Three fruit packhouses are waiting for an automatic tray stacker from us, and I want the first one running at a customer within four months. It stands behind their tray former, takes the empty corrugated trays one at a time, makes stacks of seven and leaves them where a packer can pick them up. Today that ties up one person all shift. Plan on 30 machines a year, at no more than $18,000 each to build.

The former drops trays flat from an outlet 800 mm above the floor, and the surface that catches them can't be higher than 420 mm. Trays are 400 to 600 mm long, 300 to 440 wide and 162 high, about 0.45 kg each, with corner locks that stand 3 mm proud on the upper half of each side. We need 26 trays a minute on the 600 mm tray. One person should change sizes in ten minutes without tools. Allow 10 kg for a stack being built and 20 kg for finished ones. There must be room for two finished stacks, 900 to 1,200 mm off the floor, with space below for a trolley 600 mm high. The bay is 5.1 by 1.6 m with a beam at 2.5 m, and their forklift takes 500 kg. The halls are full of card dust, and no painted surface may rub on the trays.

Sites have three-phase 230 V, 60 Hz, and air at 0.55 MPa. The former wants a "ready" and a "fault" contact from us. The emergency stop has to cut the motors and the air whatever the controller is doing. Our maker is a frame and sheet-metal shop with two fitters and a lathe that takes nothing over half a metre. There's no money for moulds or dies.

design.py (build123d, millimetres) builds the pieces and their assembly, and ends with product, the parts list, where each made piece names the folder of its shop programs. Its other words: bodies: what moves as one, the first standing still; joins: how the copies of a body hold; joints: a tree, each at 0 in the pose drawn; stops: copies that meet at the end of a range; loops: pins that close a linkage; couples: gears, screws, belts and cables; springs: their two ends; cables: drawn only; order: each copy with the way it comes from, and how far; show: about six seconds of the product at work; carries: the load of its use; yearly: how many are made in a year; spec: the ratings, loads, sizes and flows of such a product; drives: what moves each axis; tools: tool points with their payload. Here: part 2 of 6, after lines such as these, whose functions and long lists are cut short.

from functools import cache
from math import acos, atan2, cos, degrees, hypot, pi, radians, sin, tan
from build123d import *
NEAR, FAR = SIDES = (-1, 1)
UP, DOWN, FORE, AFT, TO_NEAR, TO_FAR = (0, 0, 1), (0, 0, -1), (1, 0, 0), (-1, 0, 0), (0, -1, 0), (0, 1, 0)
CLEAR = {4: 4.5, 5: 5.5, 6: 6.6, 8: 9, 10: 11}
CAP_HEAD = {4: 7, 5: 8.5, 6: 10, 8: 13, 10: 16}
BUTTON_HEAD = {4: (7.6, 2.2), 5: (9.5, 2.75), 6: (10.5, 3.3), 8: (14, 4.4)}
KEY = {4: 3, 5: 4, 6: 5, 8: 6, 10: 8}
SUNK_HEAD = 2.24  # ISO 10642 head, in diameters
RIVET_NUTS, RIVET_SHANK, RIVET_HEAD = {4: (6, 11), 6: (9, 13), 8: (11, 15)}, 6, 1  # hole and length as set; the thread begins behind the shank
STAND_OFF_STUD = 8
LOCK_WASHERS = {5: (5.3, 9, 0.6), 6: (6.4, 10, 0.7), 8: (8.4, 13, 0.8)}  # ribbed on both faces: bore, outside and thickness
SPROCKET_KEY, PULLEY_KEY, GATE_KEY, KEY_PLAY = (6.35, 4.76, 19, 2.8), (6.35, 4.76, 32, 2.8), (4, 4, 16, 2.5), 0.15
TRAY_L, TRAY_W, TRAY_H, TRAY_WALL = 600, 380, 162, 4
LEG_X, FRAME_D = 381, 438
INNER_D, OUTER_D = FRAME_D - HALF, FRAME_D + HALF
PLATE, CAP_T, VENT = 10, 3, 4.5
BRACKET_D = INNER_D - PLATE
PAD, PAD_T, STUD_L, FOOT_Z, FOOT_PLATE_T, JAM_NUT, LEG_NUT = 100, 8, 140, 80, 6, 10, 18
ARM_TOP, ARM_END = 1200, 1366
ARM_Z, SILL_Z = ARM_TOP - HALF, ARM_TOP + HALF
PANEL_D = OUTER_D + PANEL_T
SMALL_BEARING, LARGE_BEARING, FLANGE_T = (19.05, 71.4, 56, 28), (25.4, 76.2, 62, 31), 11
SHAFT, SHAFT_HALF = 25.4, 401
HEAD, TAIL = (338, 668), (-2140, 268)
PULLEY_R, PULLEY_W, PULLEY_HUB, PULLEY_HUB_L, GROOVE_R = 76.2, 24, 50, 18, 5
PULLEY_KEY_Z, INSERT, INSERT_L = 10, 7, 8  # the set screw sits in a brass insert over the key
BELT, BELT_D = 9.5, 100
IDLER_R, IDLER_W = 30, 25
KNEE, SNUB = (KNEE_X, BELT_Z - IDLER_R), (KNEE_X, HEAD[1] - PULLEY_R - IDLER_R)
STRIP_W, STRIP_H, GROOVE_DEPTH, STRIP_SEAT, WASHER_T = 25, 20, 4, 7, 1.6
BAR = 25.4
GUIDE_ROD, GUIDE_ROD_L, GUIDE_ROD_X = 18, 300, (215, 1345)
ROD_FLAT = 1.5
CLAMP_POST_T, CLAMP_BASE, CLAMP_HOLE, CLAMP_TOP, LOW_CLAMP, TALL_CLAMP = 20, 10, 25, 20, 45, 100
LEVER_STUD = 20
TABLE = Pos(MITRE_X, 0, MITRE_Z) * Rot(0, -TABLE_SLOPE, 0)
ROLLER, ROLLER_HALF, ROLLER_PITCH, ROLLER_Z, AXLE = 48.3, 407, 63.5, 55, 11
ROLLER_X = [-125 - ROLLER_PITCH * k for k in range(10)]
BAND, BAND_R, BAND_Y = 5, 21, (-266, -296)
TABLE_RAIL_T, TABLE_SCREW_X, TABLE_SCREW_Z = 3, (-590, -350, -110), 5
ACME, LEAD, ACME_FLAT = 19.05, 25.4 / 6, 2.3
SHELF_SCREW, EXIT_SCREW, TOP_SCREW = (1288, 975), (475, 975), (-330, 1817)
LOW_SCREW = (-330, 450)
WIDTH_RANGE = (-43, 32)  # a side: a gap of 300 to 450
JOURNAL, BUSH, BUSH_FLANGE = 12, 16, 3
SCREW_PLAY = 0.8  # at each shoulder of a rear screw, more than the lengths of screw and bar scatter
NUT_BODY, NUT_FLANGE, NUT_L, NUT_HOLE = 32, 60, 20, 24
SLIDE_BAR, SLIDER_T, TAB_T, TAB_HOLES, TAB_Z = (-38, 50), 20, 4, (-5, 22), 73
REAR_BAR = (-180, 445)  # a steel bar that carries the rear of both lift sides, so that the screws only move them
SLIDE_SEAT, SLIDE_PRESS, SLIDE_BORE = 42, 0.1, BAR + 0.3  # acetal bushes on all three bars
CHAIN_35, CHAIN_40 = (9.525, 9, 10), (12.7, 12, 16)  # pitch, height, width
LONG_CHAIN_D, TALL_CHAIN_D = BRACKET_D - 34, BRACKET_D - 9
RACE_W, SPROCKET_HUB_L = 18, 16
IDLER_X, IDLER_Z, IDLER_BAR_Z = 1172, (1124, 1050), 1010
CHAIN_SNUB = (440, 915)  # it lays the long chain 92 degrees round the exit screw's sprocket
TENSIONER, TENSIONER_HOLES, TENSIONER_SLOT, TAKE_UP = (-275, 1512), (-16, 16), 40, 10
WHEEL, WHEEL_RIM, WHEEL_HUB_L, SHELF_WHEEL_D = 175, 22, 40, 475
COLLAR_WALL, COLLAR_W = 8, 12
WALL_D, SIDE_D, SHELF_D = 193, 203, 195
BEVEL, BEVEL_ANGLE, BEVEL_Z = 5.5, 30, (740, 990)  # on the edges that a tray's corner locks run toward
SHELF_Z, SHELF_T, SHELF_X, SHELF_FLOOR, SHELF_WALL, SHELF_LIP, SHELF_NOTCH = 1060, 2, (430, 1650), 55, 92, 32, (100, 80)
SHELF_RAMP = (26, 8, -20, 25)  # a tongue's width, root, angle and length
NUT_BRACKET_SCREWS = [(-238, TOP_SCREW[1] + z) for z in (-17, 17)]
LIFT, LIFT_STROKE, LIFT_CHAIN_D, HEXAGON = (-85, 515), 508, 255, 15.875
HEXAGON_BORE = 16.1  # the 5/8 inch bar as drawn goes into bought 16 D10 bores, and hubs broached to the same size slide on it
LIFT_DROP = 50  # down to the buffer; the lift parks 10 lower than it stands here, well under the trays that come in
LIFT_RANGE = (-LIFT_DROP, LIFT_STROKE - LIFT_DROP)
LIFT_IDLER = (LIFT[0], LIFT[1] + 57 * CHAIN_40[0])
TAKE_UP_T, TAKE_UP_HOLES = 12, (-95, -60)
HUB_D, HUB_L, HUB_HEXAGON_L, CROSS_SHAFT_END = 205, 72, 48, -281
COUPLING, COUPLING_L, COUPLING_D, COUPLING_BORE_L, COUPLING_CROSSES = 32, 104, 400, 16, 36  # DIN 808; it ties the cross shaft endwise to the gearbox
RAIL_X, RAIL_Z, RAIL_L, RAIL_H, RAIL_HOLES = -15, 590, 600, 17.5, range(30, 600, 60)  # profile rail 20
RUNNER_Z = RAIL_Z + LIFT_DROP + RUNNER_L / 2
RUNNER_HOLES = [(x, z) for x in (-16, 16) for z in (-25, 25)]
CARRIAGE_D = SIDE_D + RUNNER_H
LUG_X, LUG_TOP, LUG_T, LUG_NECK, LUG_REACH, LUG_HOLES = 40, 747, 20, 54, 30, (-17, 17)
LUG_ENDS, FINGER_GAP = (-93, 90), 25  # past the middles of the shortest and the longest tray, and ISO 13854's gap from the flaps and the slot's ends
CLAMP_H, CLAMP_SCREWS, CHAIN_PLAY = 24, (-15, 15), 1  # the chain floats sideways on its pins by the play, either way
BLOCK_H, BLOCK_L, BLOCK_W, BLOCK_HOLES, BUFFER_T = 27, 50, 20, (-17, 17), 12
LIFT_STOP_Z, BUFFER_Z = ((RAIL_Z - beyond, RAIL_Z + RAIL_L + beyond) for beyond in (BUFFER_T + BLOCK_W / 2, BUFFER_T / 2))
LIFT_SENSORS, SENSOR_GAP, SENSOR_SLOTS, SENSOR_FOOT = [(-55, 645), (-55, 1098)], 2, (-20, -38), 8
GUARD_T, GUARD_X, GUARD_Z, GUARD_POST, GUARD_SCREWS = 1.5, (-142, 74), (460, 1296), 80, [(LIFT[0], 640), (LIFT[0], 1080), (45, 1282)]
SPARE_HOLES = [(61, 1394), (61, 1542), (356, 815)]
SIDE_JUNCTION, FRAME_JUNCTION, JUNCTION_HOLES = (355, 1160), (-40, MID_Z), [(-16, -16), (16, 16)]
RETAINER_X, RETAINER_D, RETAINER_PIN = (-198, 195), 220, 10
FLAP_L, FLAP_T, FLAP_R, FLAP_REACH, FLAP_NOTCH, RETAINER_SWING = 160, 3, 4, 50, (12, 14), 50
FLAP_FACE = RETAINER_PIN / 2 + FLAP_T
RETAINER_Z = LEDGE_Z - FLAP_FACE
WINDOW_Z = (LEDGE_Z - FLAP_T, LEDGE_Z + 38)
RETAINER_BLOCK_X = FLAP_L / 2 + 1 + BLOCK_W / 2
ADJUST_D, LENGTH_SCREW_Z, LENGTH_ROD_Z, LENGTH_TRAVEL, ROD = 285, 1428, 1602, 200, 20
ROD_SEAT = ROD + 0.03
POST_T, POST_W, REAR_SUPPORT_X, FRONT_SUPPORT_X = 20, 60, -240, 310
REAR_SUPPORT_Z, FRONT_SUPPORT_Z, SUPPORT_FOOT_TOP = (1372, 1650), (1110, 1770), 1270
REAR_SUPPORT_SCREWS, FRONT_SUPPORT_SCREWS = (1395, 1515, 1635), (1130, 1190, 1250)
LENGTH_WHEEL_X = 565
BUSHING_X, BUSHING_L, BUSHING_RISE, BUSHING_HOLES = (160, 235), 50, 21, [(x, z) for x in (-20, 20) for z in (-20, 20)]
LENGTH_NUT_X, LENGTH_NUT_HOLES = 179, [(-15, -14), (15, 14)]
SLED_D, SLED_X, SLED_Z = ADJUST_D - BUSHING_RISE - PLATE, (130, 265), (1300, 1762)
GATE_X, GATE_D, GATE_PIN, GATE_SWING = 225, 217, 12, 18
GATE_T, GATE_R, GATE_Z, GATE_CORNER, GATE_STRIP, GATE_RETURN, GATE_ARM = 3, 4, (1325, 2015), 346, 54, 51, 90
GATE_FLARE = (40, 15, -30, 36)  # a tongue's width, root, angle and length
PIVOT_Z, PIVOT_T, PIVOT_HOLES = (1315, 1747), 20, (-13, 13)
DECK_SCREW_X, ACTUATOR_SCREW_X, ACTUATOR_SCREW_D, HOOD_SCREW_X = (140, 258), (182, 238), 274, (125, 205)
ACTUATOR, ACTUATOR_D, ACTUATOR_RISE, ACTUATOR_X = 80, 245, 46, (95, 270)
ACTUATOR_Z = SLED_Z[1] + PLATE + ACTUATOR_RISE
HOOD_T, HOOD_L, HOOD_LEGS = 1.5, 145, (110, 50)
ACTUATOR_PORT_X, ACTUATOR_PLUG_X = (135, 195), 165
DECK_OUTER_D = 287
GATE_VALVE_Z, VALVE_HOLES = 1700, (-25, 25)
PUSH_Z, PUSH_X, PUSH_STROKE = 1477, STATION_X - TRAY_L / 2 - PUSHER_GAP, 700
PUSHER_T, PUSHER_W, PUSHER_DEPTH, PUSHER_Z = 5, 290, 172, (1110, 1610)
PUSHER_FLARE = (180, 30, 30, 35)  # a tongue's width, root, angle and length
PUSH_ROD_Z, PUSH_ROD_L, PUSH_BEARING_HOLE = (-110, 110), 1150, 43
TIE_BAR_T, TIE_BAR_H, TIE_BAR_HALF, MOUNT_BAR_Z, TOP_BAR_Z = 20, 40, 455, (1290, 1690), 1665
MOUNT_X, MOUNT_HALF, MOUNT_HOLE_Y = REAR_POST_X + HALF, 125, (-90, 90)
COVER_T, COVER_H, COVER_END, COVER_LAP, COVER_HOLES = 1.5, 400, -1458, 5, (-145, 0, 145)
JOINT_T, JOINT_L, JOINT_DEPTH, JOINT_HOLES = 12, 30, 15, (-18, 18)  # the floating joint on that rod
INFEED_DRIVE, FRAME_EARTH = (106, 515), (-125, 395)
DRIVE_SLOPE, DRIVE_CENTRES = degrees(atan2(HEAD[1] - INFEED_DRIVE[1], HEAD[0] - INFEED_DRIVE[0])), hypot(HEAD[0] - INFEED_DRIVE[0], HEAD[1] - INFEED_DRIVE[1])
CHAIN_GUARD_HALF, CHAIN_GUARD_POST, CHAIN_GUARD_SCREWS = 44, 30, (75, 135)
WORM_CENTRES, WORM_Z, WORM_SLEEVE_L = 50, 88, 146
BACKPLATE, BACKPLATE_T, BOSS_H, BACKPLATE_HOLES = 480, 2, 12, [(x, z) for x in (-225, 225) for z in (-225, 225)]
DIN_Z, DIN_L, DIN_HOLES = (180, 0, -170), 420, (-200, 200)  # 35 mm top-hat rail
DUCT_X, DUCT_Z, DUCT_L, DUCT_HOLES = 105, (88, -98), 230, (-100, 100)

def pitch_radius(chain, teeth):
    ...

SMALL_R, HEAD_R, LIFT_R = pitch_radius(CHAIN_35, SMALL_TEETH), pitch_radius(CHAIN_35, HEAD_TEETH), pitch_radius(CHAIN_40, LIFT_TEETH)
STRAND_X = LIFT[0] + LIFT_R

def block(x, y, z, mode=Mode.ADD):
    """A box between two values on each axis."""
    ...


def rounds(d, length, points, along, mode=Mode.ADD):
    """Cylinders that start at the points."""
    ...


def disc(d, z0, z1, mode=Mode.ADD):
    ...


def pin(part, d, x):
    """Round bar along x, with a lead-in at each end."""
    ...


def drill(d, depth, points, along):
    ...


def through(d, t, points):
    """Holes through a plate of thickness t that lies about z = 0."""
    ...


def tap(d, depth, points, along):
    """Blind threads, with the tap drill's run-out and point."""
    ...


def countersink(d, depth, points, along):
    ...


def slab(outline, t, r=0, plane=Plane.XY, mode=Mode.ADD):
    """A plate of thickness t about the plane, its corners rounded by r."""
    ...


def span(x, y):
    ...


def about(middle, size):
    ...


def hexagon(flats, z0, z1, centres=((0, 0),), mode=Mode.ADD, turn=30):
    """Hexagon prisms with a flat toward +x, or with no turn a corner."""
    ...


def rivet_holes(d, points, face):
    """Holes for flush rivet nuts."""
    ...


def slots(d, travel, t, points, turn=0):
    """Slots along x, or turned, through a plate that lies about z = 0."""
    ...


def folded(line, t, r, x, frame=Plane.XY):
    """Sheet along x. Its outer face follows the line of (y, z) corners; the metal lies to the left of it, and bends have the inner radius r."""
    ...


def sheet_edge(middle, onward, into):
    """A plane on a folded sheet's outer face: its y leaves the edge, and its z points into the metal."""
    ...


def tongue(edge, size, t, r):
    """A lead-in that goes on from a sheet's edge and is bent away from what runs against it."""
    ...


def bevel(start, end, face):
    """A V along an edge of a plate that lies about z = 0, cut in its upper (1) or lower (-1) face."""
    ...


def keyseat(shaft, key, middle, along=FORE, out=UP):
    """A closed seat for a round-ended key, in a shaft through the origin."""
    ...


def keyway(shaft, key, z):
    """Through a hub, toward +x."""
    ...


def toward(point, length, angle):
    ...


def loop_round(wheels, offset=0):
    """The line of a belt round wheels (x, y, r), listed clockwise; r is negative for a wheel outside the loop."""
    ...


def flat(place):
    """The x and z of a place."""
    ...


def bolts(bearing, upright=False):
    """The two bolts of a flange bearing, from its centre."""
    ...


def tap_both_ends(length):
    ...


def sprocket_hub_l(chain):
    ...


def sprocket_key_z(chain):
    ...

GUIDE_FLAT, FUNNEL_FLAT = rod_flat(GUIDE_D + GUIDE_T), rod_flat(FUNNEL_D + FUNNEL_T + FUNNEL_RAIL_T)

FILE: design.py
def clamped_rod(part, flat_x):
    pin(part, GUIDE_ROD, (0, GUIDE_ROD_L))
    block(flat_x, about(0, GUIDE_ROD), (GUIDE_ROD / 2 - ROD_FLAT, GUIDE_ROD), Mode.SUBTRACT)


@cache
def make_guide_rod():
    with BuildPart() as p:
        clamped_rod(p, GUIDE_FLAT)
    return p.part


@cache
def make_funnel_rod():
    with BuildPart() as p:
        clamped_rod(p, FUNNEL_FLAT)
        tap(6, 17, [(0, 0, 0)], FORE)
    return p.part


def clamp_post(height):
    top = height + CLAMP_TOP
    slab([(-35, 0), (35, 0), (35, CLAMP_BASE), (16, CLAMP_BASE), (16, top), (-16, top), (-16, CLAMP_BASE), (-35, CLAMP_BASE)], CLAMP_POST_T, 2)
    through(GUIDE_ROD + 0.5, CLAMP_POST_T, [(0, height)])
    drill(6, CLAMP_TOP, [(0, top, 0)], TO_NEAR)
    drill(CLEAR[6], CLAMP_BASE, [(x, 0, 0) for x in (-CLAMP_HOLE, CLAMP_HOLE)], TO_FAR)


@cache
def make_clamp_post():
    with BuildPart() as p:
        clamp_post(LOW_CLAMP)
    return p.part


@cache
def make_tall_clamp_post():
    with BuildPart() as p:
        clamp_post(TALL_CLAMP)
    return p.part


# ---------------------------------------------------------------- lift sides

# A flap's section, from its pin: y toward the stack, z up. Shut, it lies flat on its window's sill; open, its tail stands against the side plate.
FLAP_TAIL = (RETAINER_D - SIDE_D + RETAINER_PIN / 2 * cos(radians(RETAINER_SWING))) / sin(radians(RETAINER_SWING))
FLAP_LINE = [(FLAP_REACH, FLAP_FACE), (-FLAP_FACE, FLAP_FACE), (-FLAP_FACE, -FLAP_TAIL)]
RETAINER_BLOCKS = [x + e for x in RETAINER_X for e in (-RETAINER_BLOCK_X, RETAINER_BLOCK_X)]
SUPPORT_SCREWS = [(REAR_SUPPORT_X, z) for z in REAR_SUPPORT_SCREWS] + [(FRONT_SUPPORT_X, z) for z in FRONT_SUPPORT_SCREWS]
SIDE_REAR_X = -311
SIDE_OUTLINE = [(-366, 412), (-140, 412), (-40, 468), (100, 630), (100, 785), (405, 785), (405, 938), (512, 938), (512, 1052), (388, 1052), (388, 1275),
                (120, 1275), (120, 1775), (-84, 1775), (-84, 1940), (SIDE_REAR_X, 1940), (SIDE_REAR_X, 600), (-366, 500)]
LUG_SLOT_X, LUG_SLOT_Z = about(LUG_X, LUG_NECK + 4), (LUG_TOP - LUG_T + LIFT_RANGE[0] - FINGER_GAP, LUG_TOP + LIFT_RANGE[1] + FINGER_GAP)
BEVELS = [[(SIDE_REAR_X, z) for z in BEVEL_Z], [(LUG_SLOT_X[1], z) for z in (BEVEL_Z[0], LUG_SLOT_Z[1] - 5)]] + [[(end, WINDOW_Z[1]) for end in about(x, FLAP_L - 4)] for x in RETAINER_X]
NUT_SEAT = NUT_BODY + 0.6


def nut_screws(centre):
    return [(centre[0] + e, centre[1]) for e in (-NUT_HOLE, NUT_HOLE)]


def side_plate(side):
    slab(SIDE_OUTLINE, PLATE, 6)
    slab(span(LUG_SLOT_X, LUG_SLOT_Z), PLATE, 3, mode=Mode.SUBTRACT)
    for x in RETAINER_X:
        slab(span(about(x, FLAP_L + 6), WINDOW_Z), PLATE, 2.5, mode=Mode.SUBTRACT)
    for start, end in BEVELS:
        bevel(start, end, side)
    slab(span((-275, -150), (520, 720)), PLATE, 20, mode=Mode.SUBTRACT)
    slab(span(about(EXIT_SCREW[0] + SLIDE_BAR[0], BAR + 4), about(EXIT_SCREW[1] + SLIDE_BAR[1], BAR + 4)), PLATE, 2, mode=Mode.SUBTRACT)
    through(NUT_SEAT, PLATE, [LOW_SCREW, EXIT_SCREW, LIFT])
    through(SLIDE_SEAT, PLATE, [REAR_BAR])
    through(CLEAR[10], PLATE, SPARE_HOLES)
    through(CLEAR[6], PLATE, nut_screws(EXIT_SCREW))
    through(8, PLATE, [(LIFT[0] + x, LIFT[1]) for x, _ in bolts(LARGE_BEARING)] + NUT_BRACKET_SCREWS + [(LIFT_IDLER[0], LIFT_IDLER[1] + z) for z in TAKE_UP_HOLES])
    through(6, PLATE, nut_screws(LOW_SCREW) + GUARD_SCREWS)
    through(5, PLATE, [(RAIL_X, RAIL_Z + z) for z in RAIL_HOLES] + [(RAIL_X + x, z) for z in LIFT_STOP_Z for x in BLOCK_HOLES]
            + [(x, RETAINER_Z + z) for x in RETAINER_BLOCKS for z in BLOCK_HOLES])
    through(4, PLATE, [(SIDE_JUNCTION[0] + x, SIDE_JUNCTION[1] - side * z) for x, z in JUNCTION_HOLES])
    countersink(8, PLATE, [(x, z, side * PLATE / 2) for x, z in SUPPORT_SCREWS], (0, 0, -side))


@cache
def make_near_side_plate():
    with BuildPart() as p:
        side_plate(NEAR)
        through(4, PLATE, [(x, z + slot) for x, z in LIFT_SENSORS for slot in SENSOR_SLOTS])
    return p.part


@cache
def make_far_side_plate():
    with BuildPart() as p:
        side_plate(FAR)
    return p.part


@cache
def make_nut_bracket():
    with BuildPart() as p:
        slab(span((-30, 112), about(0, 72)), PLATE, 4)
        through(NUT_SEAT, PLATE, [(0, 0)])
        through(6, PLATE, [(0, x) for x, _ in nut_screws((0, 0))])
        through(CLEAR[8], PLATE, [(x - TOP_SCREW[0], z - TOP_SCREW[1]) for x, z in NUT_BRACKET_SCREWS])
    return p.part


@cache
def make_retainer_flap():
    with BuildPart() as p:
        folded(FLAP_LINE, FLAP_T, FLAP_R, about(0, FLAP_L))
        for x in about(0, FLAP_L):
            slab(span(about(x, 2 * FLAP_NOTCH[0]), (-FLAP_REACH, FLAP_NOTCH[1])), 4 * FLAP_TAIL, 1.5, mode=Mode.SUBTRACT)
    return p.part


@cache
def make_retainer_pin():
    with BuildPart() as p:
        pin(p, RETAINER_PIN, about(0, 2 * RETAINER_BLOCK_X + BLOCK_W))
    return p.part


def small_block():
    block(about(0, BLOCK_L), about(0, BLOCK_W), (0, BLOCK_H))
    drill(CLEAR[5], BLOCK_H, [(x, 0, 0) for x in BLOCK_HOLES], UP)


@cache
def make_retainer_block():
    with BuildPart() as p:
        small_block()
        drill(RETAINER_PIN + 0.2, BLOCK_W, [(0, -BLOCK_W / 2, RETAINER_D - SIDE_D)], TO_FAR)
    return p.part


@cache
def make_lift_stop():
    with BuildPart() as p:
        small_block()
    return p.part


LUG_Z = LUG_TOP - LUG_T / 2


@cache
def make_lift_carriage():
    with BuildPart() as p:
        slab(span((-69, LUG_X + LUG_NECK / 2 + 2), (RAIL_Z + LIFT_DROP, LUG_TOP)), PLATE, 5)
        through(CLEAR[5], PLATE, [(RAIL_X + x, RUNNER_Z + z) for x, z in RUNNER_HOLES])
        through(CLEAR[6], PLATE, [(LUG_X + x, LUG_Z) for x in LUG_HOLES])
        through(5, PLATE, [(STRAND_X + x, RUNNER_Z) for x in CLAMP_SCREWS])
    return p.part


@cache
def make_lug():
    """The same piece lies upside down on the far side."""
    neck, (rear, front), back = LUG_NECK / 2, (x - LUG_X for x in LUG_ENDS), CARRIAGE_D - TRAY_W / 2
    with BuildPart() as p:
        slab([(-neck, 0), (neck, 0), (neck, back), (front, back), (front, back + LUG_REACH), (rear, back + LUG_REACH), (rear, back), (-neck, back)], LUG_T, 5)
        tap(6, 18, [(x, 0, 0) for x in LUG_HOLES], TO_FAR)
    return p.part


CLAMP_SIZE, CHAIN_PIN_HOLE, CHAIN_PINS = (46, 28), 4.2, about(0, CHAIN_40[0])
CLAMP_SLOT = (CHAIN_40[1] + 0.1, CHAIN_40[2] + 2 * CHAIN_PLAY)
CHAIN_PAD_T = LIFT_CHAIN_D - CLAMP_SLOT[1] / 2 - CARRIAGE_D - PLATE


@cache
def make_chain_pad():
    with BuildPart() as p:
        slab(span(*(about(0, size) for size in CLAMP_SIZE)), CHAIN_PAD_T, 1)
        through(CLEAR[5], CHAIN_PAD_T, [(x, 0) for x in CLAMP_SCREWS])
    return p.part


@cache
def make_chain_clamp():
    """With the pad it shuts the chain in, and its two holes take the extended pins of one link; those pins are left out"""
    with BuildPart() as p:
        block(about(0, CLAMP_SIZE[0]), about(0, CLAMP_SIZE[1]), (0, CLAMP_H))
        block(about(0, CLAMP_SLOT[0]), about(0, CLAMP_SIZE[1]), (0, CLAMP_SLOT[1]), Mode.SUBTRACT)
        drill(CLEAR[5], CLAMP_H, [(x, 0, 0) for x in CLAMP_SCREWS], UP)
        drill(CHAIN_PIN_HOLE, CLAMP_H, [(0, y, 0) for y in CHAIN_PINS], UP)
    return p.part


HUB_RELIEF, HUB_KEY_Z = 19, LIFT_CHAIN_D - HUB_D + sprocket_key_z(CHAIN_40)


@cache
def make_lift_hub():
    with BuildPart() as p:
        disc(SHAFT, 0, HUB_L)
        chamfer(p.edges().filter_by(GeomType.CIRCLE), 0.5)
        disc(HUB_RELIEF, 0, HUB_L - HUB_HEXAGON_L, Mode.SUBTRACT)
        hexagon(HEXAGON_BORE, 0, HUB_L, mode=Mode.SUBTRACT, turn=0)
        keyseat(SHAFT, SPROCKET_KEY, HUB_KEY_Z, UP, TO_FAR)
    return p.part


COUPLED_ENDS = about(COUPLING_D, COUPLING_L - 2 * COUPLING_BORE_L)
CROSS_SHAFT_L = COUPLED_ENDS[0] - CROSS_SHAFT_END
STUB_D = LONG_CHAIN_D - 20


@cache
def make_cross_shaft():
    with BuildPart() as p:
        hexagon(HEXAGON, 0, CROSS_SHAFT_L, turn=0)
    return p.part


@cache
def make_stub_shaft():
    with BuildPart() as p:
        hexagon(HEXAGON, 0, PANEL_D + WORM_SLEEVE_L - STUB_D, turn=0)
    return p.part


@cache
def make_lift_stub():
    with BuildPart() as p:
        hexagon(HEXAGON, 0, PANEL_D + WORM_SLEEVE_L - COUPLED_ENDS[1], turn=0)
    return p.part


@cache
def make_take_up():
    """It carries the lift chain's idler, and slides in its slots."""
    with BuildPart() as p:
        slab(span(about(0, 32), (TAKE_UP_HOLES[0] - 22, 16)), TAKE_UP_T, 4)
        through(10, TAKE_UP_T, [(0, 0)])
        slots(CLEAR[8], TAKE_UP, TAKE_UP_T, [(0, z) for z in TAKE_UP_HOLES], 90)
    return p.part


# A guard's x runs along its chain and its z away from what it stands on.
GUARD_H, SHAFT_WAY, HEXAGON_WAY = GUARD_POST + GUARD_T, SHAFT + 6, 25
SENSOR_WAY_Z = 1262


def channel(y, height):
    return [(y[1], 0), (y[1], height), (y[0], height), (y[0], 0)]


def guard_end(y, height):
    slab(span((y[0] + GUARD_T, y[1] - GUARD_T), (0, height - GUARD_T)), GUARD_T, GUARD_T)


def lift_guard(hand):
    def along(*heights):
        return sorted(hand * z for z in heights)

    folded(channel(GUARD_X, GUARD_H), GUARD_T, GUARD_T, along(*GUARD_Z))
    drill(HEXAGON_WAY, GUARD_T, [(hand * LIFT[1], LIFT[0], GUARD_H)], DOWN)
    slab(span(along(RETAINER_Z - 32, WINDOW_Z[1]), (-10, 32)), 4 * GUARD_T, 5, Plane.XZ.offset(-GUARD_X[0]), Mode.SUBTRACT)
    drill(CLEAR[6], GUARD_T, [(hand * z, x, GUARD_H) for x, z in GUARD_SCREWS], DOWN)


@cache
def make_near_guard():
    with BuildPart() as p:
        lift_guard(NEAR)
        slab(span(about(-SENSOR_WAY_Z, 20), (-10, 10)), 4 * GUARD_T, 4, Plane.XZ.offset(-GUARD_X[1]), Mode.SUBTRACT)
    return p.part


@cache
def make_far_guard():
    with BuildPart() as p:
        lift_guard(FAR)
    return p.part


@cache
def make_guard_top():
    with BuildPart() as p:
        guard_end(GUARD_X, GUARD_H)
    return p.part


@cache
def make_guard_back():
    """It closes the corner where the guard stands out past the side plate's slanted edge."""
    low, front = GUARD_Z[0] + GUARD_T, GUARD_X[1] - GUARD_T
    with BuildPart() as p:
        slab([(-56, low), (front, low), (front, 610)], GUARD_T, 1)
    return p.part


CHAIN_GUARD_Y, CHAIN_GUARD_H, CHAIN_GUARD_END = (-CHAIN_GUARD_HALF, CHAIN_GUARD_HALF), CHAIN_GUARD_POST + GUARD_T, DRIVE_CENTRES + CHAIN_GUARD_HALF


@cache
def make_chain_guard():
    """It slides on from the motor's end, with its slot over the head shaft."""
    end = CHAIN_GUARD_END
    with BuildPart() as p:
        folded(channel(CHAIN_GUARD_Y, CHAIN_GUARD_H), GUARD_T, GUARD_T, (-CHAIN_GUARD_HALF, end))
        slab(span((DRIVE_CENTRES - SHAFT_WAY / 2, end + 20), about(0, SHAFT_WAY)), 4 * GUARD_T, 15, Plane.XY.offset(CHAIN_GUARD_H), Mode.SUBTRACT)
        drill(CLEAR[6], GUARD_T, [(x, 0, CHAIN_GUARD_H) for x in CHAIN_GUARD_SCREWS], DOWN)
    return p.part


@cache
def make_chain_guard_end():
    with BuildPart() as p:
        guard_end(CHAIN_GUARD_Y, CHAIN_GUARD_H)
    return p.part


# The back's y runs along the chain. It folds round the head sprocket and laps over the guard's slot.
BACK_END, BACK_TOP = CHAIN_GUARD_END + 2 * GUARD_T, CHAIN_GUARD_H + GUARD_T + 0.5
GUARD_BACK_LINE = [(-CHAIN_GUARD_HALF, -GUARD_T), (BACK_END, -GUARD_T), (BACK_END, BACK_TOP), (DRIVE_CENTRES + SHAFT_WAY / 2, BACK_TOP)]


@cache
def make_chain_guard_back():
    ring = SHAFT + 16
    with BuildPart() as p:
        folded(GUARD_BACK_LINE, GUARD_T, GUARD_T, CHAIN_GUARD_Y)
        slab(span((-ring / 2, 2 * CHAIN_GUARD_HALF), about(DRIVE_CENTRES, ring)), 4 * GUARD_T, 20, mode=Mode.SUBTRACT)
        drill(HEXAGON_WAY, GUARD_T, [(0, 0, 0)], DOWN)
        drill(CLEAR[6], GUARD_T, [(0, y, 0) for y in CHAIN_GUARD_SCREWS], DOWN)
    return p.part


LIFT_SPACER = (20, CLEAR[10], LIFT_CHAIN_D - RACE_W / 2 - SIDE_D - TAKE_UP_T)
IDLER_SPACER = (16, CLEAR[8], BRACKET_D - LONG_CHAIN_D - RACE_W / 2)


def spacer(part, outside, bore, length):
    disc(outside, 0, length)
    chamfer(part.edges().filter_by(GeomType.CIRCLE), 0.5)
    disc(bore, 0, length, Mode.SUBTRACT)


@cache
def make_lift_spacer():
    with BuildPart() as p:
        spacer(p, *LIFT_SPACER)
    return p.part


@cache
def make_idler_spacer():
    with BuildPart() as p:
        spacer(p, *IDLER_SPACER)
    return p.part


# ---------------------------------------------------------------- gates and length adjustment
# A support's x is the distance from the centre plane, its y the height.

def support(outline, foot, screws):
    """Its foot is milled square, and keeps sharp corners."""
    slab(outline, POST_T, 2)
    block((SIDE_D, SIDE_D + 2), foot, about(0, POST_T))
    through(24, POST_T, [(ADJUST_D, LENGTH_SCREW_Z)])
    through(8, POST_T, [(ADJUST_D, LENGTH_SCREW_Z + z) for _, z in bolts(SMALL_BEARING, True)])
    through(ROD_SEAT, POST_T, [(ADJUST_D, LENGTH_ROD_Z)])
    tap(8, 20, [(SIDE_D, z, 0) for z in screws], FORE)


@cache
def make_rear_support():
    with BuildPart() as p:
        support(span((SIDE_D, ADJUST_D + POST_W / 2), REAR_SUPPORT_Z), REAR_SUPPORT_Z, REAR_SUPPORT_SCREWS)
    return p.part


@cache
def make_front_support():
    (inner, outer), (low, high) = about(ADJUST_D, POST_W), FRONT_SUPPORT_Z
    with BuildPart() as p:
        support([(SIDE_D, low), (inner, low), (outer, SUPPORT_FOOT_TOP), (outer, high), (inner, high), (inner, SUPPORT_FOOT_TOP), (SIDE_D, SUPPORT_FOOT_TOP)],
                (low, SUPPORT_FOOT_TOP), FRONT_SUPPORT_SCREWS)
        drill(6, POST_W / 2, [(outer, LENGTH_ROD_Z, 0)], AFT)
        through(4, POST_T, [(ADJUST_D, GATE_VALVE_Z + z) for z in VALVE_HOLES] + [(ADJUST_D + DIAL_SCREW[0], LENGTH_SCREW_Z + DIAL_SCREW[1])])
    return p.part


DIAL_SCREW = (18, 20)
SLED_SCREWS = [(x + u, LENGTH_ROD_Z + v) for x in BUSHING_X for u, v in BUSHING_HOLES] + [(LENGTH_NUT_X + u, LENGTH_SCREW_Z + v) for u, v in LENGTH_NUT_HOLES]
PIVOT_SCREWS = [(GATE_X + x, z) for z in PIVOT_Z for x in PIVOT_HOLES]


@cache
def make_gate_sled():
    with BuildPart() as p:
        slab(span(SLED_X, SLED_Z), PLATE, 3)
        for z in ((1335, 1395), (1462, 1566), (1638, 1727)):
            slab(span((176, 214), z), PLATE, 6, mode=Mode.SUBTRACT)
        through(CLEAR[6], PLATE, SLED_SCREWS)
        through(CLEAR[5], PLATE, PIVOT_SCREWS)
        tap(5, 13, [(x, SLED_Z[1], 0) for x in DECK_SCREW_X], TO_NEAR)
    return p.part


@cache
def make_pivot_block():
    with BuildPart() as p:
        block(about(0, 40), (-12, SLED_D - GATE_D), about(0, PIVOT_T))
        through(GATE_PIN + 0.2, PIVOT_T, [(0, 0)])
        tap(5, 17, [(x, SLED_D - GATE_D, 0) for x in PIVOT_HOLES], TO_NEAR)
    return p.part


@cache
def make_gate_deck():
    with BuildPart() as p:
        slab(span((105, 268), (SIDE_D + 2, DECK_OUTER_D)), PLATE, 3)
        slab(span(about(GATE_X, 30), (SIDE_D - 10, GATE_D + 15)), PLATE, 6, mode=Mode.SUBTRACT)
        through(CLEAR[5], PLATE, [(x, SLED_D + PLATE / 2) for x in DECK_SCREW_X])
        through(CLEAR[6], PLATE, [(x, ACTUATOR_SCREW_D) for x in ACTUATOR_SCREW_X])
        tap(5, 12, [(x, DECK_OUTER_D, 0) for x in HOOD_SCREW_X], TO_NEAR)
    return p.part


HOOD_LINE = [(HOOD_T, 0), (HOOD_T, HOOD_LEGS[0]), (HOOD_T - HOOD_LEGS[1], HOOD_LEGS[0])]
HOOD_X = sum(HOOD_SCREW_X) / 2


@cache
def make_actuator_hood():
    with BuildPart() as p:
        folded(HOOD_LINE, HOOD_T, 2 * HOOD_T, about(0, HOOD_L))
        drill(CLEAR[5], HOOD_T, [(x - HOOD_X, 0, PLATE) for x in HOOD_SCREW_X], TO_FAR)
        drill(14, HOOD_T, [(x - HOOD_X, 0, 1.5 * PLATE + ACTUATOR_RISE) for x in (*ACTUATOR_PORT_X, ACTUATOR_PLUG_X)], TO_FAR)
    return p.part


# A gate leaf's x is the height, its y runs from the pin to the corner, and its z points toward the stack.
GATE_BACK, GATE_REACH = GATE_PIN / 2, GATE_CORNER - GATE_X
GATE_LINE = [(-GATE_BACK, GATE_BACK), (GATE_REACH, GATE_BACK), (GATE_REACH, GATE_BACK + GATE_RETURN)]


def gate_edge(hand):
    return sheet_edge((hand * GATE_Z[0], GATE_REACH, GATE_BACK + GATE_RETURN - GATE_FLARE[0] / 2), (-hand, 0, 0), TO_NEAR)


def gate_leaf(hand):
    low, high = GATE_Z[0], PIVOT_Z[1] - PIVOT_T / 2 - 1
    folded(GATE_LINE, GATE_T, GATE_R, sorted(hand * z for z in GATE_Z))
    for z in ((low + GATE_ARM, high - GATE_ARM), (high, GATE_Z[1] + 20)):
        slab(span(sorted(hand * e for e in z), (-30, GATE_REACH - GATE_STRIP)), 4 * GATE_BACK, 8, mode=Mode.SUBTRACT)
    tongue(gate_edge(hand), GATE_FLARE, GATE_T, GATE_R)


@cache
def make_near_gate():
    with BuildPart() as p:
        gate_leaf(1)
    return p.part


@cache
def make_far_gate():
    with BuildPart() as p:
        gate_leaf(-1)
    return p.part


GATE_PIN_Z = (PIVOT_Z[0] - PIVOT_T / 2, ACTUATOR_Z + ACTUATOR_RISE + PLATE + 4)
GATE_KEY_Z = ACTUATOR_Z + ACTUATOR_RISE + 2


@cache
def make_gate_pin():
    with BuildPart() as p:
        rounds(GATE_PIN, GATE_PIN_Z[1] - GATE_PIN_Z[0], [(0, 0, 0)], FORE)
        keyseat(GATE_PIN, GATE_KEY, GATE_KEY_Z - GATE_PIN_Z[0])
    return p.part


# ---------------------------------------------------------------- shelf and width adjustment

SLIDER_TOP = SHELF_Z - SHELF_T - SHELF_SCREW[1]
SHELF_LINE = [(-SHELF_FLOOR, 0), (0, 0), (0, SHELF_WALL), toward((0, SHELF_WALL), SHELF_LIP, 60)]


def shelf_edge(hand):
    return sheet_edge((hand * SHELF_X[0], SHELF_RAMP[0] / 2 - SHELF_FLOOR, 0), (-hand, 0, 0), UP)


def shelf_rail(hand):
    folded(SHELF_LINE, SHELF_T, SHELF_T, sorted(hand * x for x in SHELF_X))
    block([hand * SHELF_X[0], hand * (SHELF_X[0] + SHELF_NOTCH[0])], (-20, 40), (SHELF_NOTCH[1], 140), Mode.SUBTRACT)
    tongue(shelf_edge(hand), SHELF_RAMP, SHELF_T, SHELF_T)


@cache
def make_near_shelf_rail():
    with BuildPart() as p:
        shelf_rail(NEAR)
    return p.part


@cache
def make_far_shelf_rail():
    with BuildPart() as p:
        shelf_rail(FAR)
    return p.part


@cache
def make_rail_tab():
    with BuildPart() as p:
        slab(span((TAB_HOLES[0] - 10, TAB_HOLES[1] + 10), (TAB_Z - 9, SLIDER_TOP)), TAB_T, 1)
        through(CLEAR[5], TAB_T, [(x, TAB_Z) for x in TAB_HOLES])
    return p.part


@cache
def make_slider():
    with BuildPart() as p:
        slab([(-34, -32), (34, -32), (34, SLIDER_TOP), (-66, SLIDER_TOP), (-66, 20)], SLIDER_T, 4)
        through(SLIDE_SEAT, SLIDER_T, [SLIDE_BAR])
        through(NUT_SEAT, SLIDER_T, [(0, 0)])
        through(6, SLIDER_T, nut_screws((0, 0)))
        through(5, SLIDER_T, [(x, TAB_Z) for x in TAB_HOLES])
    return p.part


@cache
def make_slide_bush():
    with BuildPart() as p:
        disc(SLIDE_SEAT + SLIDE_PRESS, 0, SLIDER_T)
        chamfer(p.edges().filter_by(GeomType.CIRCLE), 0.5)
        block(about(0, SLIDE_BORE), about(0, SLIDE_BORE), (0, SLIDER_T), Mode.SUBTRACT)
    return p.part


def square_bar():
    block((-BRACKET_D, BRACKET_D), about(0, BAR), about(0, BAR))
    tap_both_ends(2 * BRACKET_D)


@cache
def make_slide_bar():
    with BuildPart() as p:
        square_bar()
        tap(4, 10, [(0, BAR / 2, 0)], TO_NEAR)
    return p.part


@cache
def make_rear_bar():
    with BuildPart() as p:
        square_bar()
    return p.part


@cache
def make_snub_plate():
    leg = LEG_X - CHAIN_SNUB[0]
    with BuildPart() as p:
        slab(span((leg - 20, 18), about(0, 56)), PLATE, 3)
        through(8, PLATE, [(0, 0)])
        through(CLEAR[8], PLATE, [(leg, z) for z in TENSIONER_HOLES])
    return p.part


@cache
def make_idler_bar():
    with BuildPart() as p:
        slab(span(about(0, 58), (IDLER_BAR_Z, ARM_TOP - 5)), PLATE, 3)
        through(8, PLATE, [(0, z) for z in IDLER_Z])
        slots(CLEAR[8], TAKE_UP, PLATE, [(x, ARM_Z) for x in TENSIONER_HOLES], 90)
    return p.part


@cache
def make_tensioner_plate():
    with BuildPart() as p:
        slab(span((-LEG_X - TENSIONER[0] - TENSIONER_SLOT / 2 - 12, 42), about(0, 60)), PLATE, 3)
        through(8, PLATE, [(0, 0)])
        slots(CLEAR[8], TENSIONER_SLOT, PLATE, [(-LEG_X - TENSIONER[0], z) for z in TENSIONER_HOLES])
    return p.part


# ---------------------------------------------------------------- pusher

def tie_bar():
    block((-TIE_BAR_HALF, TIE_BAR_HALF), about(0, TIE_BAR_H), about(0, TIE_BAR_T))
    through(CLEAR[8], TIE_BAR_T, [(-FRAME_D, 0), (FRAME_D, 0)])


@cache
def make_top_bar():
    with BuildPart() as p:
        tie_bar()
    return p.part


@cache
def make_mount_bar():
    with BuildPart() as p:
        tie_bar()
        through(CLEAR[8], TIE_BAR_T, [(y, 0) for y in MOUNT_HOLE_Y])
    return p.part


# Each push rod runs in two bearings, one on either face of the mount and 45 degrees apart.
PUSH_BEARING_HOLES = [toward((0, 0), PUSH_BEARING_HOLE / 2, a) for a in range(0, 360, 90)]
TUBE_WAY, TUBE_HOLE = (-70, -55), 36


@cache
def make_pusher_mount():
    with BuildPart() as p:
        slab(span((-MOUNT_HALF, MOUNT_HALF), (MOUNT_BAR_Z[0] - PUSH_Z - TIE_BAR_H / 2, MOUNT_BAR_Z[1] - PUSH_Z + TIE_BAR_H / 2)), PLATE, 3)
        through(ROD + 2, PLATE, [(0, z) for z in PUSH_ROD_Z])
        through(22.5, PLATE, [(0, 0)])
        through(TUBE_HOLE, PLATE, [TUBE_WAY])
        through(8, PLATE, [(y, z - PUSH_Z) for y in MOUNT_HOLE_Y for z in MOUNT_BAR_Z])
        through(5, PLATE, [toward((0, z), PUSH_BEARING_HOLE / 2, a) for z in PUSH_ROD_Z for a in range(0, 360, 45)])
        for side in SIDES:
            tap(5, 12, [(side * MOUNT_HALF, z, 0) for z in COVER_HOLES], (-side, 0, 0))
    return p.part


# The pusher's x is the height, its y runs across and its z points back from the face.
PUSHER_LINE = [(-PUSHER_W / 2, PUSHER_DEPTH), (-PUSHER_W / 2, 0), (PUSHER_W / 2, 0), (PUSHER_W / 2, PUSHER_DEPTH)]
PUSHER_R, PUSHER_EDGE = 8, sheet_edge((PUSHER_Z[0] - PUSH_Z, 0, 0), AFT, UP)


@cache
def make_pusher():
    with BuildPart() as p:
        folded(PUSHER_LINE, PUSHER_T, PUSHER_R, [z - PUSH_Z for z in PUSHER_Z])
        tongue(PUSHER_EDGE, PUSHER_FLARE, PUSHER_T, PUSHER_R)
        countersink(6, PUSHER_T, [(z, 0, 0) for z in PUSH_ROD_Z] + [(0, y, 0) for y in JOINT_HOLES], UP)
    return p.part


COVER_HALF = MOUNT_HALF + COVER_T
COVER_LINE = [(COVER_HALF, -COVER_H / 2), (COVER_HALF, COVER_H / 2), (-MOUNT_HALF, COVER_H / 2)]


@cache
def make_cover_half():
    with BuildPart() as p:
        folded(COVER_LINE, COVER_T, COVER_T, (COVER_END - MOUNT_X, COVER_LAP))
        for z in (-COVER_H / 2, COVER_H / 2):
            block((-PLATE, COVER_LAP), about(0, 2 * COVER_HALF), about(z, 70), Mode.SUBTRACT)
        drill(CLEAR[5], COVER_T, [(-PLATE / 2, MOUNT_HALF, z) for z in COVER_HOLES], TO_FAR)
    return p.part


@cache
def make_cover_end():
    with BuildPart() as p:
        slab(span((-MOUNT_HALF, MOUNT_HALF), about(0, COVER_H - 2 * COVER_T)), COVER_T, 1.5)
    return p.part

BACKPLATE_NUTS = [(x, z) for z in DIN_Z for x in DIN_HOLES] + [(DUCT_X + x, z) for z in DUCT_Z for x in DUCT_HOLES]


@cache
def make_backplate():
    with BuildPart() as p:
        slab(span(about(0, BACKPLATE), about(0, BACKPLATE)), BACKPLATE_T, 5)
        through(CLEAR[6], BACKPLATE_T, BACKPLATE_HOLES)
        rivet_holes(4, [(x, z, BACKPLATE_T / 2) for x, z in BACKPLATE_NUTS], UP)
    return p.part


# ---------------------------------------------------------------- standard parts

def shank(d, length):
    disc(d, -length, 0)


@cache
def make_cap_screw(d, length):
    with BuildPart() as p:
        shank(d, length)
        disc(CAP_HEAD[d], 0, d)
        hexagon(KEY[d], 0.45 * d, d, mode=Mode.SUBTRACT)
    return p.part


@cache
def make_button_screw(d, length):
    head, height = BUTTON_HEAD[d]
    with BuildPart() as p:
        with BuildSketch(Plane.XZ):
            with BuildLine():
                Polyline((0.4 * d, height), (0, height), (0, -length), (d / 2, -length), (d / 2, 0), (head / 2, 0), (head / 2, 0.15 * height))
                RadiusArc((0.4 * d, height), (head / 2, 0.15 * height), head / 2)
            make_face()
        revolve(axis=Axis.Z)
        hexagon(0.62 * d, 0.3 * height, height, mode=Mode.SUBTRACT)
    return p.part


@cache
def make_sunk_screw(d, length):
    with BuildPart() as p:
        shank(d, length)
        Cone(d / 2, SUNK_HEAD * d / 2, (SUNK_HEAD - 1) * d / 2, align=(Align.CENTER, Align.CENTER, Align.MAX))
        hexagon(0.62 * d, -0.4 * d, 0, mode=Mode.SUBTRACT)
    return p.part


@cache
def make_set_screw(length):
    with BuildPart() as p:
        shank(6, length)
        chamfer(p.edges().sort_by(Axis.Z)[0], 0.6)
        hexagon(3, -3, 0, mode=Mode.SUBTRACT)
    return p.part


@cache
def make_nut(d, flats, height):
    with BuildPart() as p:
        hexagon(flats, 0, height)
        disc(d, 0, height, Mode.SUBTRACT)
    return p.part


@cache
def make_lock_nut():
    with BuildPart() as p:
        hexagon(10, 0, 5.2)
        disc(9, 0, 7)
        disc(6, 0, 7, Mode.SUBTRACT)
    return p.part


@cache
def make_rivet_nut(d, wall):
    """As set, with its bulge behind the wall."""
    hole, length = RIVET_NUTS[d]
    with BuildPart() as p:
        shank(hole, length)
        Cone(hole / 2, hole / 2 + RIVET_HEAD, RIVET_HEAD, align=(Align.CENTER, Align.CENTER, Align.MAX))
        disc(hole + 2.5, -wall - 2, -wall)
        disc(d, -length, 0, Mode.SUBTRACT)
        disc(d + 1, -RIVET_SHANK, 0, Mode.SUBTRACT)
    return p.part


@cache
def make_stand_off(length):
    with BuildPart() as p:
        hexagon(10, 0, length)
        shank(6, STAND_OFF_STUD)
        disc(6, length - 14, length, Mode.SUBTRACT)
    return p.part


@cache
def make_washer():
    with BuildPart() as p:
        disc(12, 0, WASHER_T)
        disc(6.4, 0, WASHER_T, Mode.SUBTRACT)
    return p.part


@cache
def make_lock_washer(d):
    """As it lies pressed flat; its ribs are left out"""
    bore, outside, t = LOCK_WASHERS[d]
    with BuildPart() as p:
        disc(outside, 0, t)
        disc(bore, 0, t, Mode.SUBTRACT)
    return p.part


@cache
def make_key(key):
    with BuildPart() as p:
        with BuildSketch():
            SlotOverall(key[2], key[0])
        extrude(amount=key[1])
    return p.part


@cache
def make_insert():
    with BuildPart() as p:
        shank(INSERT, INSERT_L)
        disc(6, -INSERT_L, 0, Mode.SUBTRACT)
    return p.part


@cache
def make_foot_stud():
    with BuildPart() as p:
        shank(20, STUD_L)
    return p.part


BALL_RACE, RING_SET = (6, 14), 4.5


@cache
def make_bearing_housing(size):
    bore, _, boss, height = size
    with BuildPart() as p:
        with BuildSketch():
            with BuildLine():
                add(loop_round([(*bolts(size)[0], 10), (0, 0, boss / 2 + 1), (*bolts(size)[1], 10), (0, 0, boss / 2 + 1)]))
            make_face()
        extrude(amount=FLANGE_T, dir=UP)
        disc(boss - 2, 0, height - 9)
        chamfer(p.edges().group_by(Axis.Z)[-1], 4)
        disc(bore + 12.1, 0, height, Mode.SUBTRACT)
        disc(bore + 18.1, BALL_RACE[0] - 0.05, BALL_RACE[1] + 0.05, Mode.SUBTRACT)
        drill(CLEAR[8], FLANGE_T, [(x, y, 0) for x, y in bolts(size)], UP)
        drill(CAP_HEAD[8] + 1, height, [(x, y, FLANGE_T) for x, y in bolts(size)], UP)
    return p.part


@cache
def make_bearing_ring(size):
    """The inner ring, with its balls and the hole for its set screw."""
    with BuildPart() as p:
        disc(size[0] + 12, 2, size[3])
        disc(size[0] + 18, *BALL_RACE)
        disc(size[0], 0, size[3], Mode.SUBTRACT)
        drill(6, size[0], [(0, 0, size[3] - RING_SET)], FORE)
    return p.part


@cache
def make_bush(bore, outside, oversize, play):
    """The play is what is left when pressing has closed the bore by the oversize."""
    with BuildPart() as p:
        disc(outside + oversize, -PLATE, 0)
        chamfer(p.edges().sort_by(Axis.Z)[0], 0.5)
        disc(outside + 6, 0, BUSH_FLANGE)
        disc(bore + oversize + play, -PLATE, BUSH_FLANGE, Mode.SUBTRACT)
    return p.part


@cache
def make_collar(bore):
    with BuildPart() as p:
        disc(bore + 2 * COLLAR_WALL, *about(0, COLLAR_W))
        disc(bore, *about(0, COLLAR_W), Mode.SUBTRACT)
        drill(6, bore, [(0, 0, 0)], FORE)
    return p.part


def teeth(chain, count):
    """A sprocket's rim; the teeth end at the chain's inner edge"""
    tip, step = pitch_radius(chain, count) - chain[1] / 2, 360 / count
    slab([toward((0, 0), r, step * (k + f)) for k in range(count) for r, f in ((tip, -0.15), (tip, 0.15), (tip - 3.5, 0.4), (tip - 3.5, 0.6))], 0.45 * chain[2])


SPROCKET_SET_Z = SPROCKET_HUB_L - 4.5


@cache
def make_sprocket(chain, count, bore):
    with BuildPart() as p:
        teeth(chain, count)
        disc(42 if bore == SHAFT else 32, 0, sprocket_hub_l(chain))
        if bore == HEXAGON:
            hexagon(HEXAGON_BORE, -10, 30, mode=Mode.SUBTRACT)
        else:
            disc(bore, -10, 30, Mode.SUBTRACT)
        if bore == SHAFT:
            keyway(SHAFT, SPROCKET_KEY, (-10, 30))
        drill(6, 25, [(0, 0, sprocket_set_z(chain))], FORE)
    return p.part


def sprocket_set_z(chain):
    return SPROCKET_SET_Z + chain[2] - CHAIN_35[2]


COUPLING_SET_Z = about(0, COUPLING_L - COUPLING_BORE_L)


@cache
def make_coupling():
    """A double universal joint; its hubs, crosses and middle yoke are drawn as one"""
    with BuildPart() as p:
        disc(COUPLING, *about(0, COUPLING_L))
        chamfer(p.edges().filter_by(GeomType.CIRCLE), 1)
        for z in about(0, COUPLING_CROSSES):
            with Locations((0, 0, z)):
                Torus(COUPLING / 2, 0.6, mode=Mode.SUBTRACT)
        for z in COUPLING_SET_Z:
            hexagon(HEXAGON_BORE, *about(z, COUPLING_BORE_L), mode=Mode.SUBTRACT)
            drill(6, COUPLING / 2, [(0, 0, z)], FORE)
    return p.part


SHAFT_CAP_L = -CROSS_SHAFT_END - SIDE_D - GUARD_H - WIDTH_RANGE[0] + 3


@cache
def make_shaft_cap():
    """At the narrowest setting the cross shaft's end stands out of the near guard into it."""
    with BuildPart() as p:
        disc(HEXAGON_WAY + 4, 0, SHAFT_CAP_L)
        fillet(p.edges().sort_by(Axis.Z)[-1], 2)
        disc(HEXAGON_WAY, -GUARD_T, 0)
        with Locations((0, 0, -GUARD_T)):
            Cone(HEXAGON_WAY / 2 - 0.5, HEXAGON_WAY / 2 + 0.4, 2, align=(Align.CENTER, Align.CENTER, Align.MAX))
        disc(HEXAGON_WAY - 3, -GUARD_T - 2, SHAFT_CAP_L - 1.5, Mode.SUBTRACT)
    return p.part


@cache
def make_lift_buffer():
    with BuildPart() as p:
        block(about(0, BLOCK_L), about(0, BUFFER_T), (0, BLOCK_H))
    return p.part


RACE = 18


@cache
def make_idler_sprocket(chain, count):
    with BuildPart() as p:
        teeth(chain, count)
        disc(28, -4.5, 4.5)
        disc(RACE + 0.1, -5, 5, Mode.SUBTRACT)
    return p.part


@cache
def make_idler_race(d, width):
    with BuildPart() as p:
        disc(RACE, *about(0, width))
        disc(d + 0.1, *about(0, width), Mode.SUBTRACT)
    return p.part


@cache
def make_belt_idler():
    with BuildPart() as p:
        disc(2 * IDLER_R, -10, 10)
        Torus(IDLER_R - BELT / 2 + GROOVE_R, GROOVE_R, mode=Mode.SUBTRACT)
        disc(RACE + 0.1, -10, 10, Mode.SUBTRACT)
    return p.part


def roller_chain(chain, wheels):
    """Roller chain as a band of its own height and width"""
    with BuildPart() as p:
        extrude(Face(loop_round(wheels, chain[1] / 2), [loop_round(wheels, -chain[1] / 2)]), chain[2] / 2, both=True)
    return p.part


@cache
def make_long_chain():
    return roller_chain(CHAIN_35, [(*LOW_SCREW, SMALL_R), (*CHAIN_SNUB, -SMALL_R), (*EXIT_SCREW, SMALL_R), (IDLER_X, IDLER_Z[0], SMALL_R), (*SHELF_SCREW, SMALL_R),
                                   (IDLER_X, IDLER_Z[1], -SMALL_R)])


@cache
def make_tall_chain():
    return roller_chain(CHAIN_35, [(*LOW_SCREW, SMALL_R), (*TOP_SCREW, SMALL_R), (*TENSIONER, SMALL_R)])


@cache
def make_infeed_chain():
    return roller_chain(CHAIN_35, [(*INFEED_DRIVE, SMALL_R), (*HEAD, HEAD_R)])


@cache
def make_lift_chain():
    return roller_chain(CHAIN_40, [(*LIFT, LIFT_R), (*LIFT_IDLER, LIFT_R)])


def round_belt(d, wheels):
    path = loop_round(wheels)
    with BuildPart() as p:
        with BuildSketch(Plane(path @ 0, z_dir=path % 0)):
            Circle(d / 2)
        sweep(path=path)
    return p.part


@cache
def make_belt():
    return round_belt(BELT, [(*TAIL, PULLEY_R), (*KNEE, IDLER_R), (*HEAD, PULLEY_R), (*SNUB, -IDLER_R)])


@cache
def make_table_band():
    return round_belt(BAND, [(*flat(TABLE * Pos(ROLLER_X[0], 0, ROLLER_Z)), BAND_R), (*TAIL, PULLEY_R - BELT / 2 + BAND / 2)])


@cache
def make_roller_band():
    return round_belt(BAND, [(-ROLLER_PITCH, 0, BAND_R), (0, 0, BAND_R)])


@cache
def make_roller():
    """The shell with its two band grooves and end bearings."""
    with BuildPart() as p:
        disc(ROLLER, -ROLLER_HALF, ROLLER_HALF)
        chamfer(p.edges().filter_by(GeomType.CIRCLE), 3)
        for y in BAND_Y:
            with Locations((0, 0, y)):
                Torus(BAND_R + 1.5, BAND / 2 + 1.5, mode=Mode.SUBTRACT)
        disc(34, 15 - ROLLER_HALF, ROLLER_HALF - 15, Mode.SUBTRACT)
        disc(ROLLER - 3.3, max(BAND_Y) + 10, ROLLER_HALF - 15, Mode.SUBTRACT)
        disc(13, -ROLLER_HALF, ROLLER_HALF, Mode.SUBTRACT)
    return p.part


@cache
def make_roller_axle():
    with BuildPart() as p:
        hexagon(AXLE, -INNER_D - 10, INNER_D + 10)
        collar = INNER_D - TABLE_RAIL_T - ROLLER_HALF - 0.4
        rounds(18, collar, [(0, 0, ROLLER_HALF + 0.2), (0, 0, -ROLLER_HALF - 0.2 - collar)], UP)
    return p.part


@cache
def make_clamp_lever():
    with BuildPart() as p:
        shank(6, LEVER_STUD)
        disc(19, 0, 26)
        slab([(0, 12), (64, 38), (64, 46), (0, 26)], 11, 2, Plane.XZ)
    return p.part


WHEEL_SET_Z, WHEEL_RIM_Z, SHELF_WHEEL_TURN = 8, 25, 15


@cache
def make_handwheel():
    rim = (WHEEL - WHEEL_RIM) / 2
    with BuildPart() as p:
        with BuildSketch(Plane.XZ):
            with Locations((rim, WHEEL_RIM_Z)):
                RectangleRounded(WHEEL_RIM, WHEEL_RIM, 9.5)
        revolve(axis=Axis.Z)
        disc(42, 0, WHEEL_HUB_L)
        with BuildSketch(Plane.XY.offset(WHEEL_RIM_Z)):
            with PolarLocations(0, 3, 60):
                Polygon((10, -13), (rim - 5, -8), (rim - 5, 8), (10, 13), align=None)
        extrude(amount=5, both=True)
        with BuildSketch(Plane((-rim, 0, WHEEL_RIM_Z), FORE, TO_NEAR)):
            Polygon((0, 4), (6, 4), (6, 18), (8, 18), (11.5, 64), (8.5, 68), (0, 68), align=None)
        revolve(axis=Axis((-rim, 0, 0), UP))
        disc(ACME, 0, WHEEL_HUB_L, Mode.SUBTRACT)
        drill(6, 25, [(0, 0, WHEEL_SET_Z)], FORE)
    return p.part


# The Acme screws are bought cut to length, with their flats and journals: they are too long for the lathe. Their threads are left plain

def screw_flat(z, turn=0):
    """Down to the thread's root, for the set screw of a sprocket or handwheel."""
    with Locations(Rot(0, 0, turn) * Pos(ACME / 2, 0, z)):
        Box(2 * ACME_FLAT, ACME, 10, mode=Mode.SUBTRACT)


def width_screw(start, end):
    """Right-hand and left-hand halves, with a run-out between them."""
    disc(ACME, start, -12)
    disc(ACME - 4.5, -12, 12)
    disc(ACME, 12, end)
    screw_flat(SPROCKET_SET_Z - LONG_CHAIN_D)


@cache
def make_shelf_screw():
    with BuildPart() as p:
        width_screw(-SHELF_WHEEL_D - WHEEL_HUB_L - 1, INNER_D - 2)
        screw_flat(-SHELF_WHEEL_D - WHEEL_SET_Z, SHELF_WHEEL_TURN)
    return p.part


@cache
def make_exit_screw():
    with BuildPart() as p:
        width_screw(2 - INNER_D, INNER_D - 2)
    return p.part


@cache
def make_rear_screw():
    with BuildPart() as p:
        shoulder = BRACKET_D - BUSH_FLANGE - SCREW_PLAY
        width_screw(-shoulder, shoulder)
        screw_flat(SPROCKET_SET_Z - TALL_CHAIN_D)
        rounds(JOURNAL, INNER_D - shoulder, [(0, 0, shoulder), (0, 0, -INNER_D)], UP)
    return p.part


@cache
def make_width_nut():
    with BuildPart() as p:
        disc(NUT_BODY, -NUT_L, 0)
        disc(NUT_FLANGE, 0, PLATE)
        disc(ACME + 0.1, -NUT_L, PLATE, Mode.SUBTRACT)
        drill(CLEAR[6], PLATE, [(x, y, 0) for x, y in nut_screws((0, 0))], UP)
    return p.part


LENGTH_SCREW_X = (REAR_SUPPORT_X, LENGTH_WHEEL_X + WHEEL_HUB_L + 1)


@cache
def make_length_screw():
    with BuildPart() as p:
        disc(ACME, 0, LENGTH_SCREW_X[1] - LENGTH_SCREW_X[0])
        screw_flat(LENGTH_WHEEL_X + WHEEL_SET_Z - LENGTH_SCREW_X[0])
    return p.part
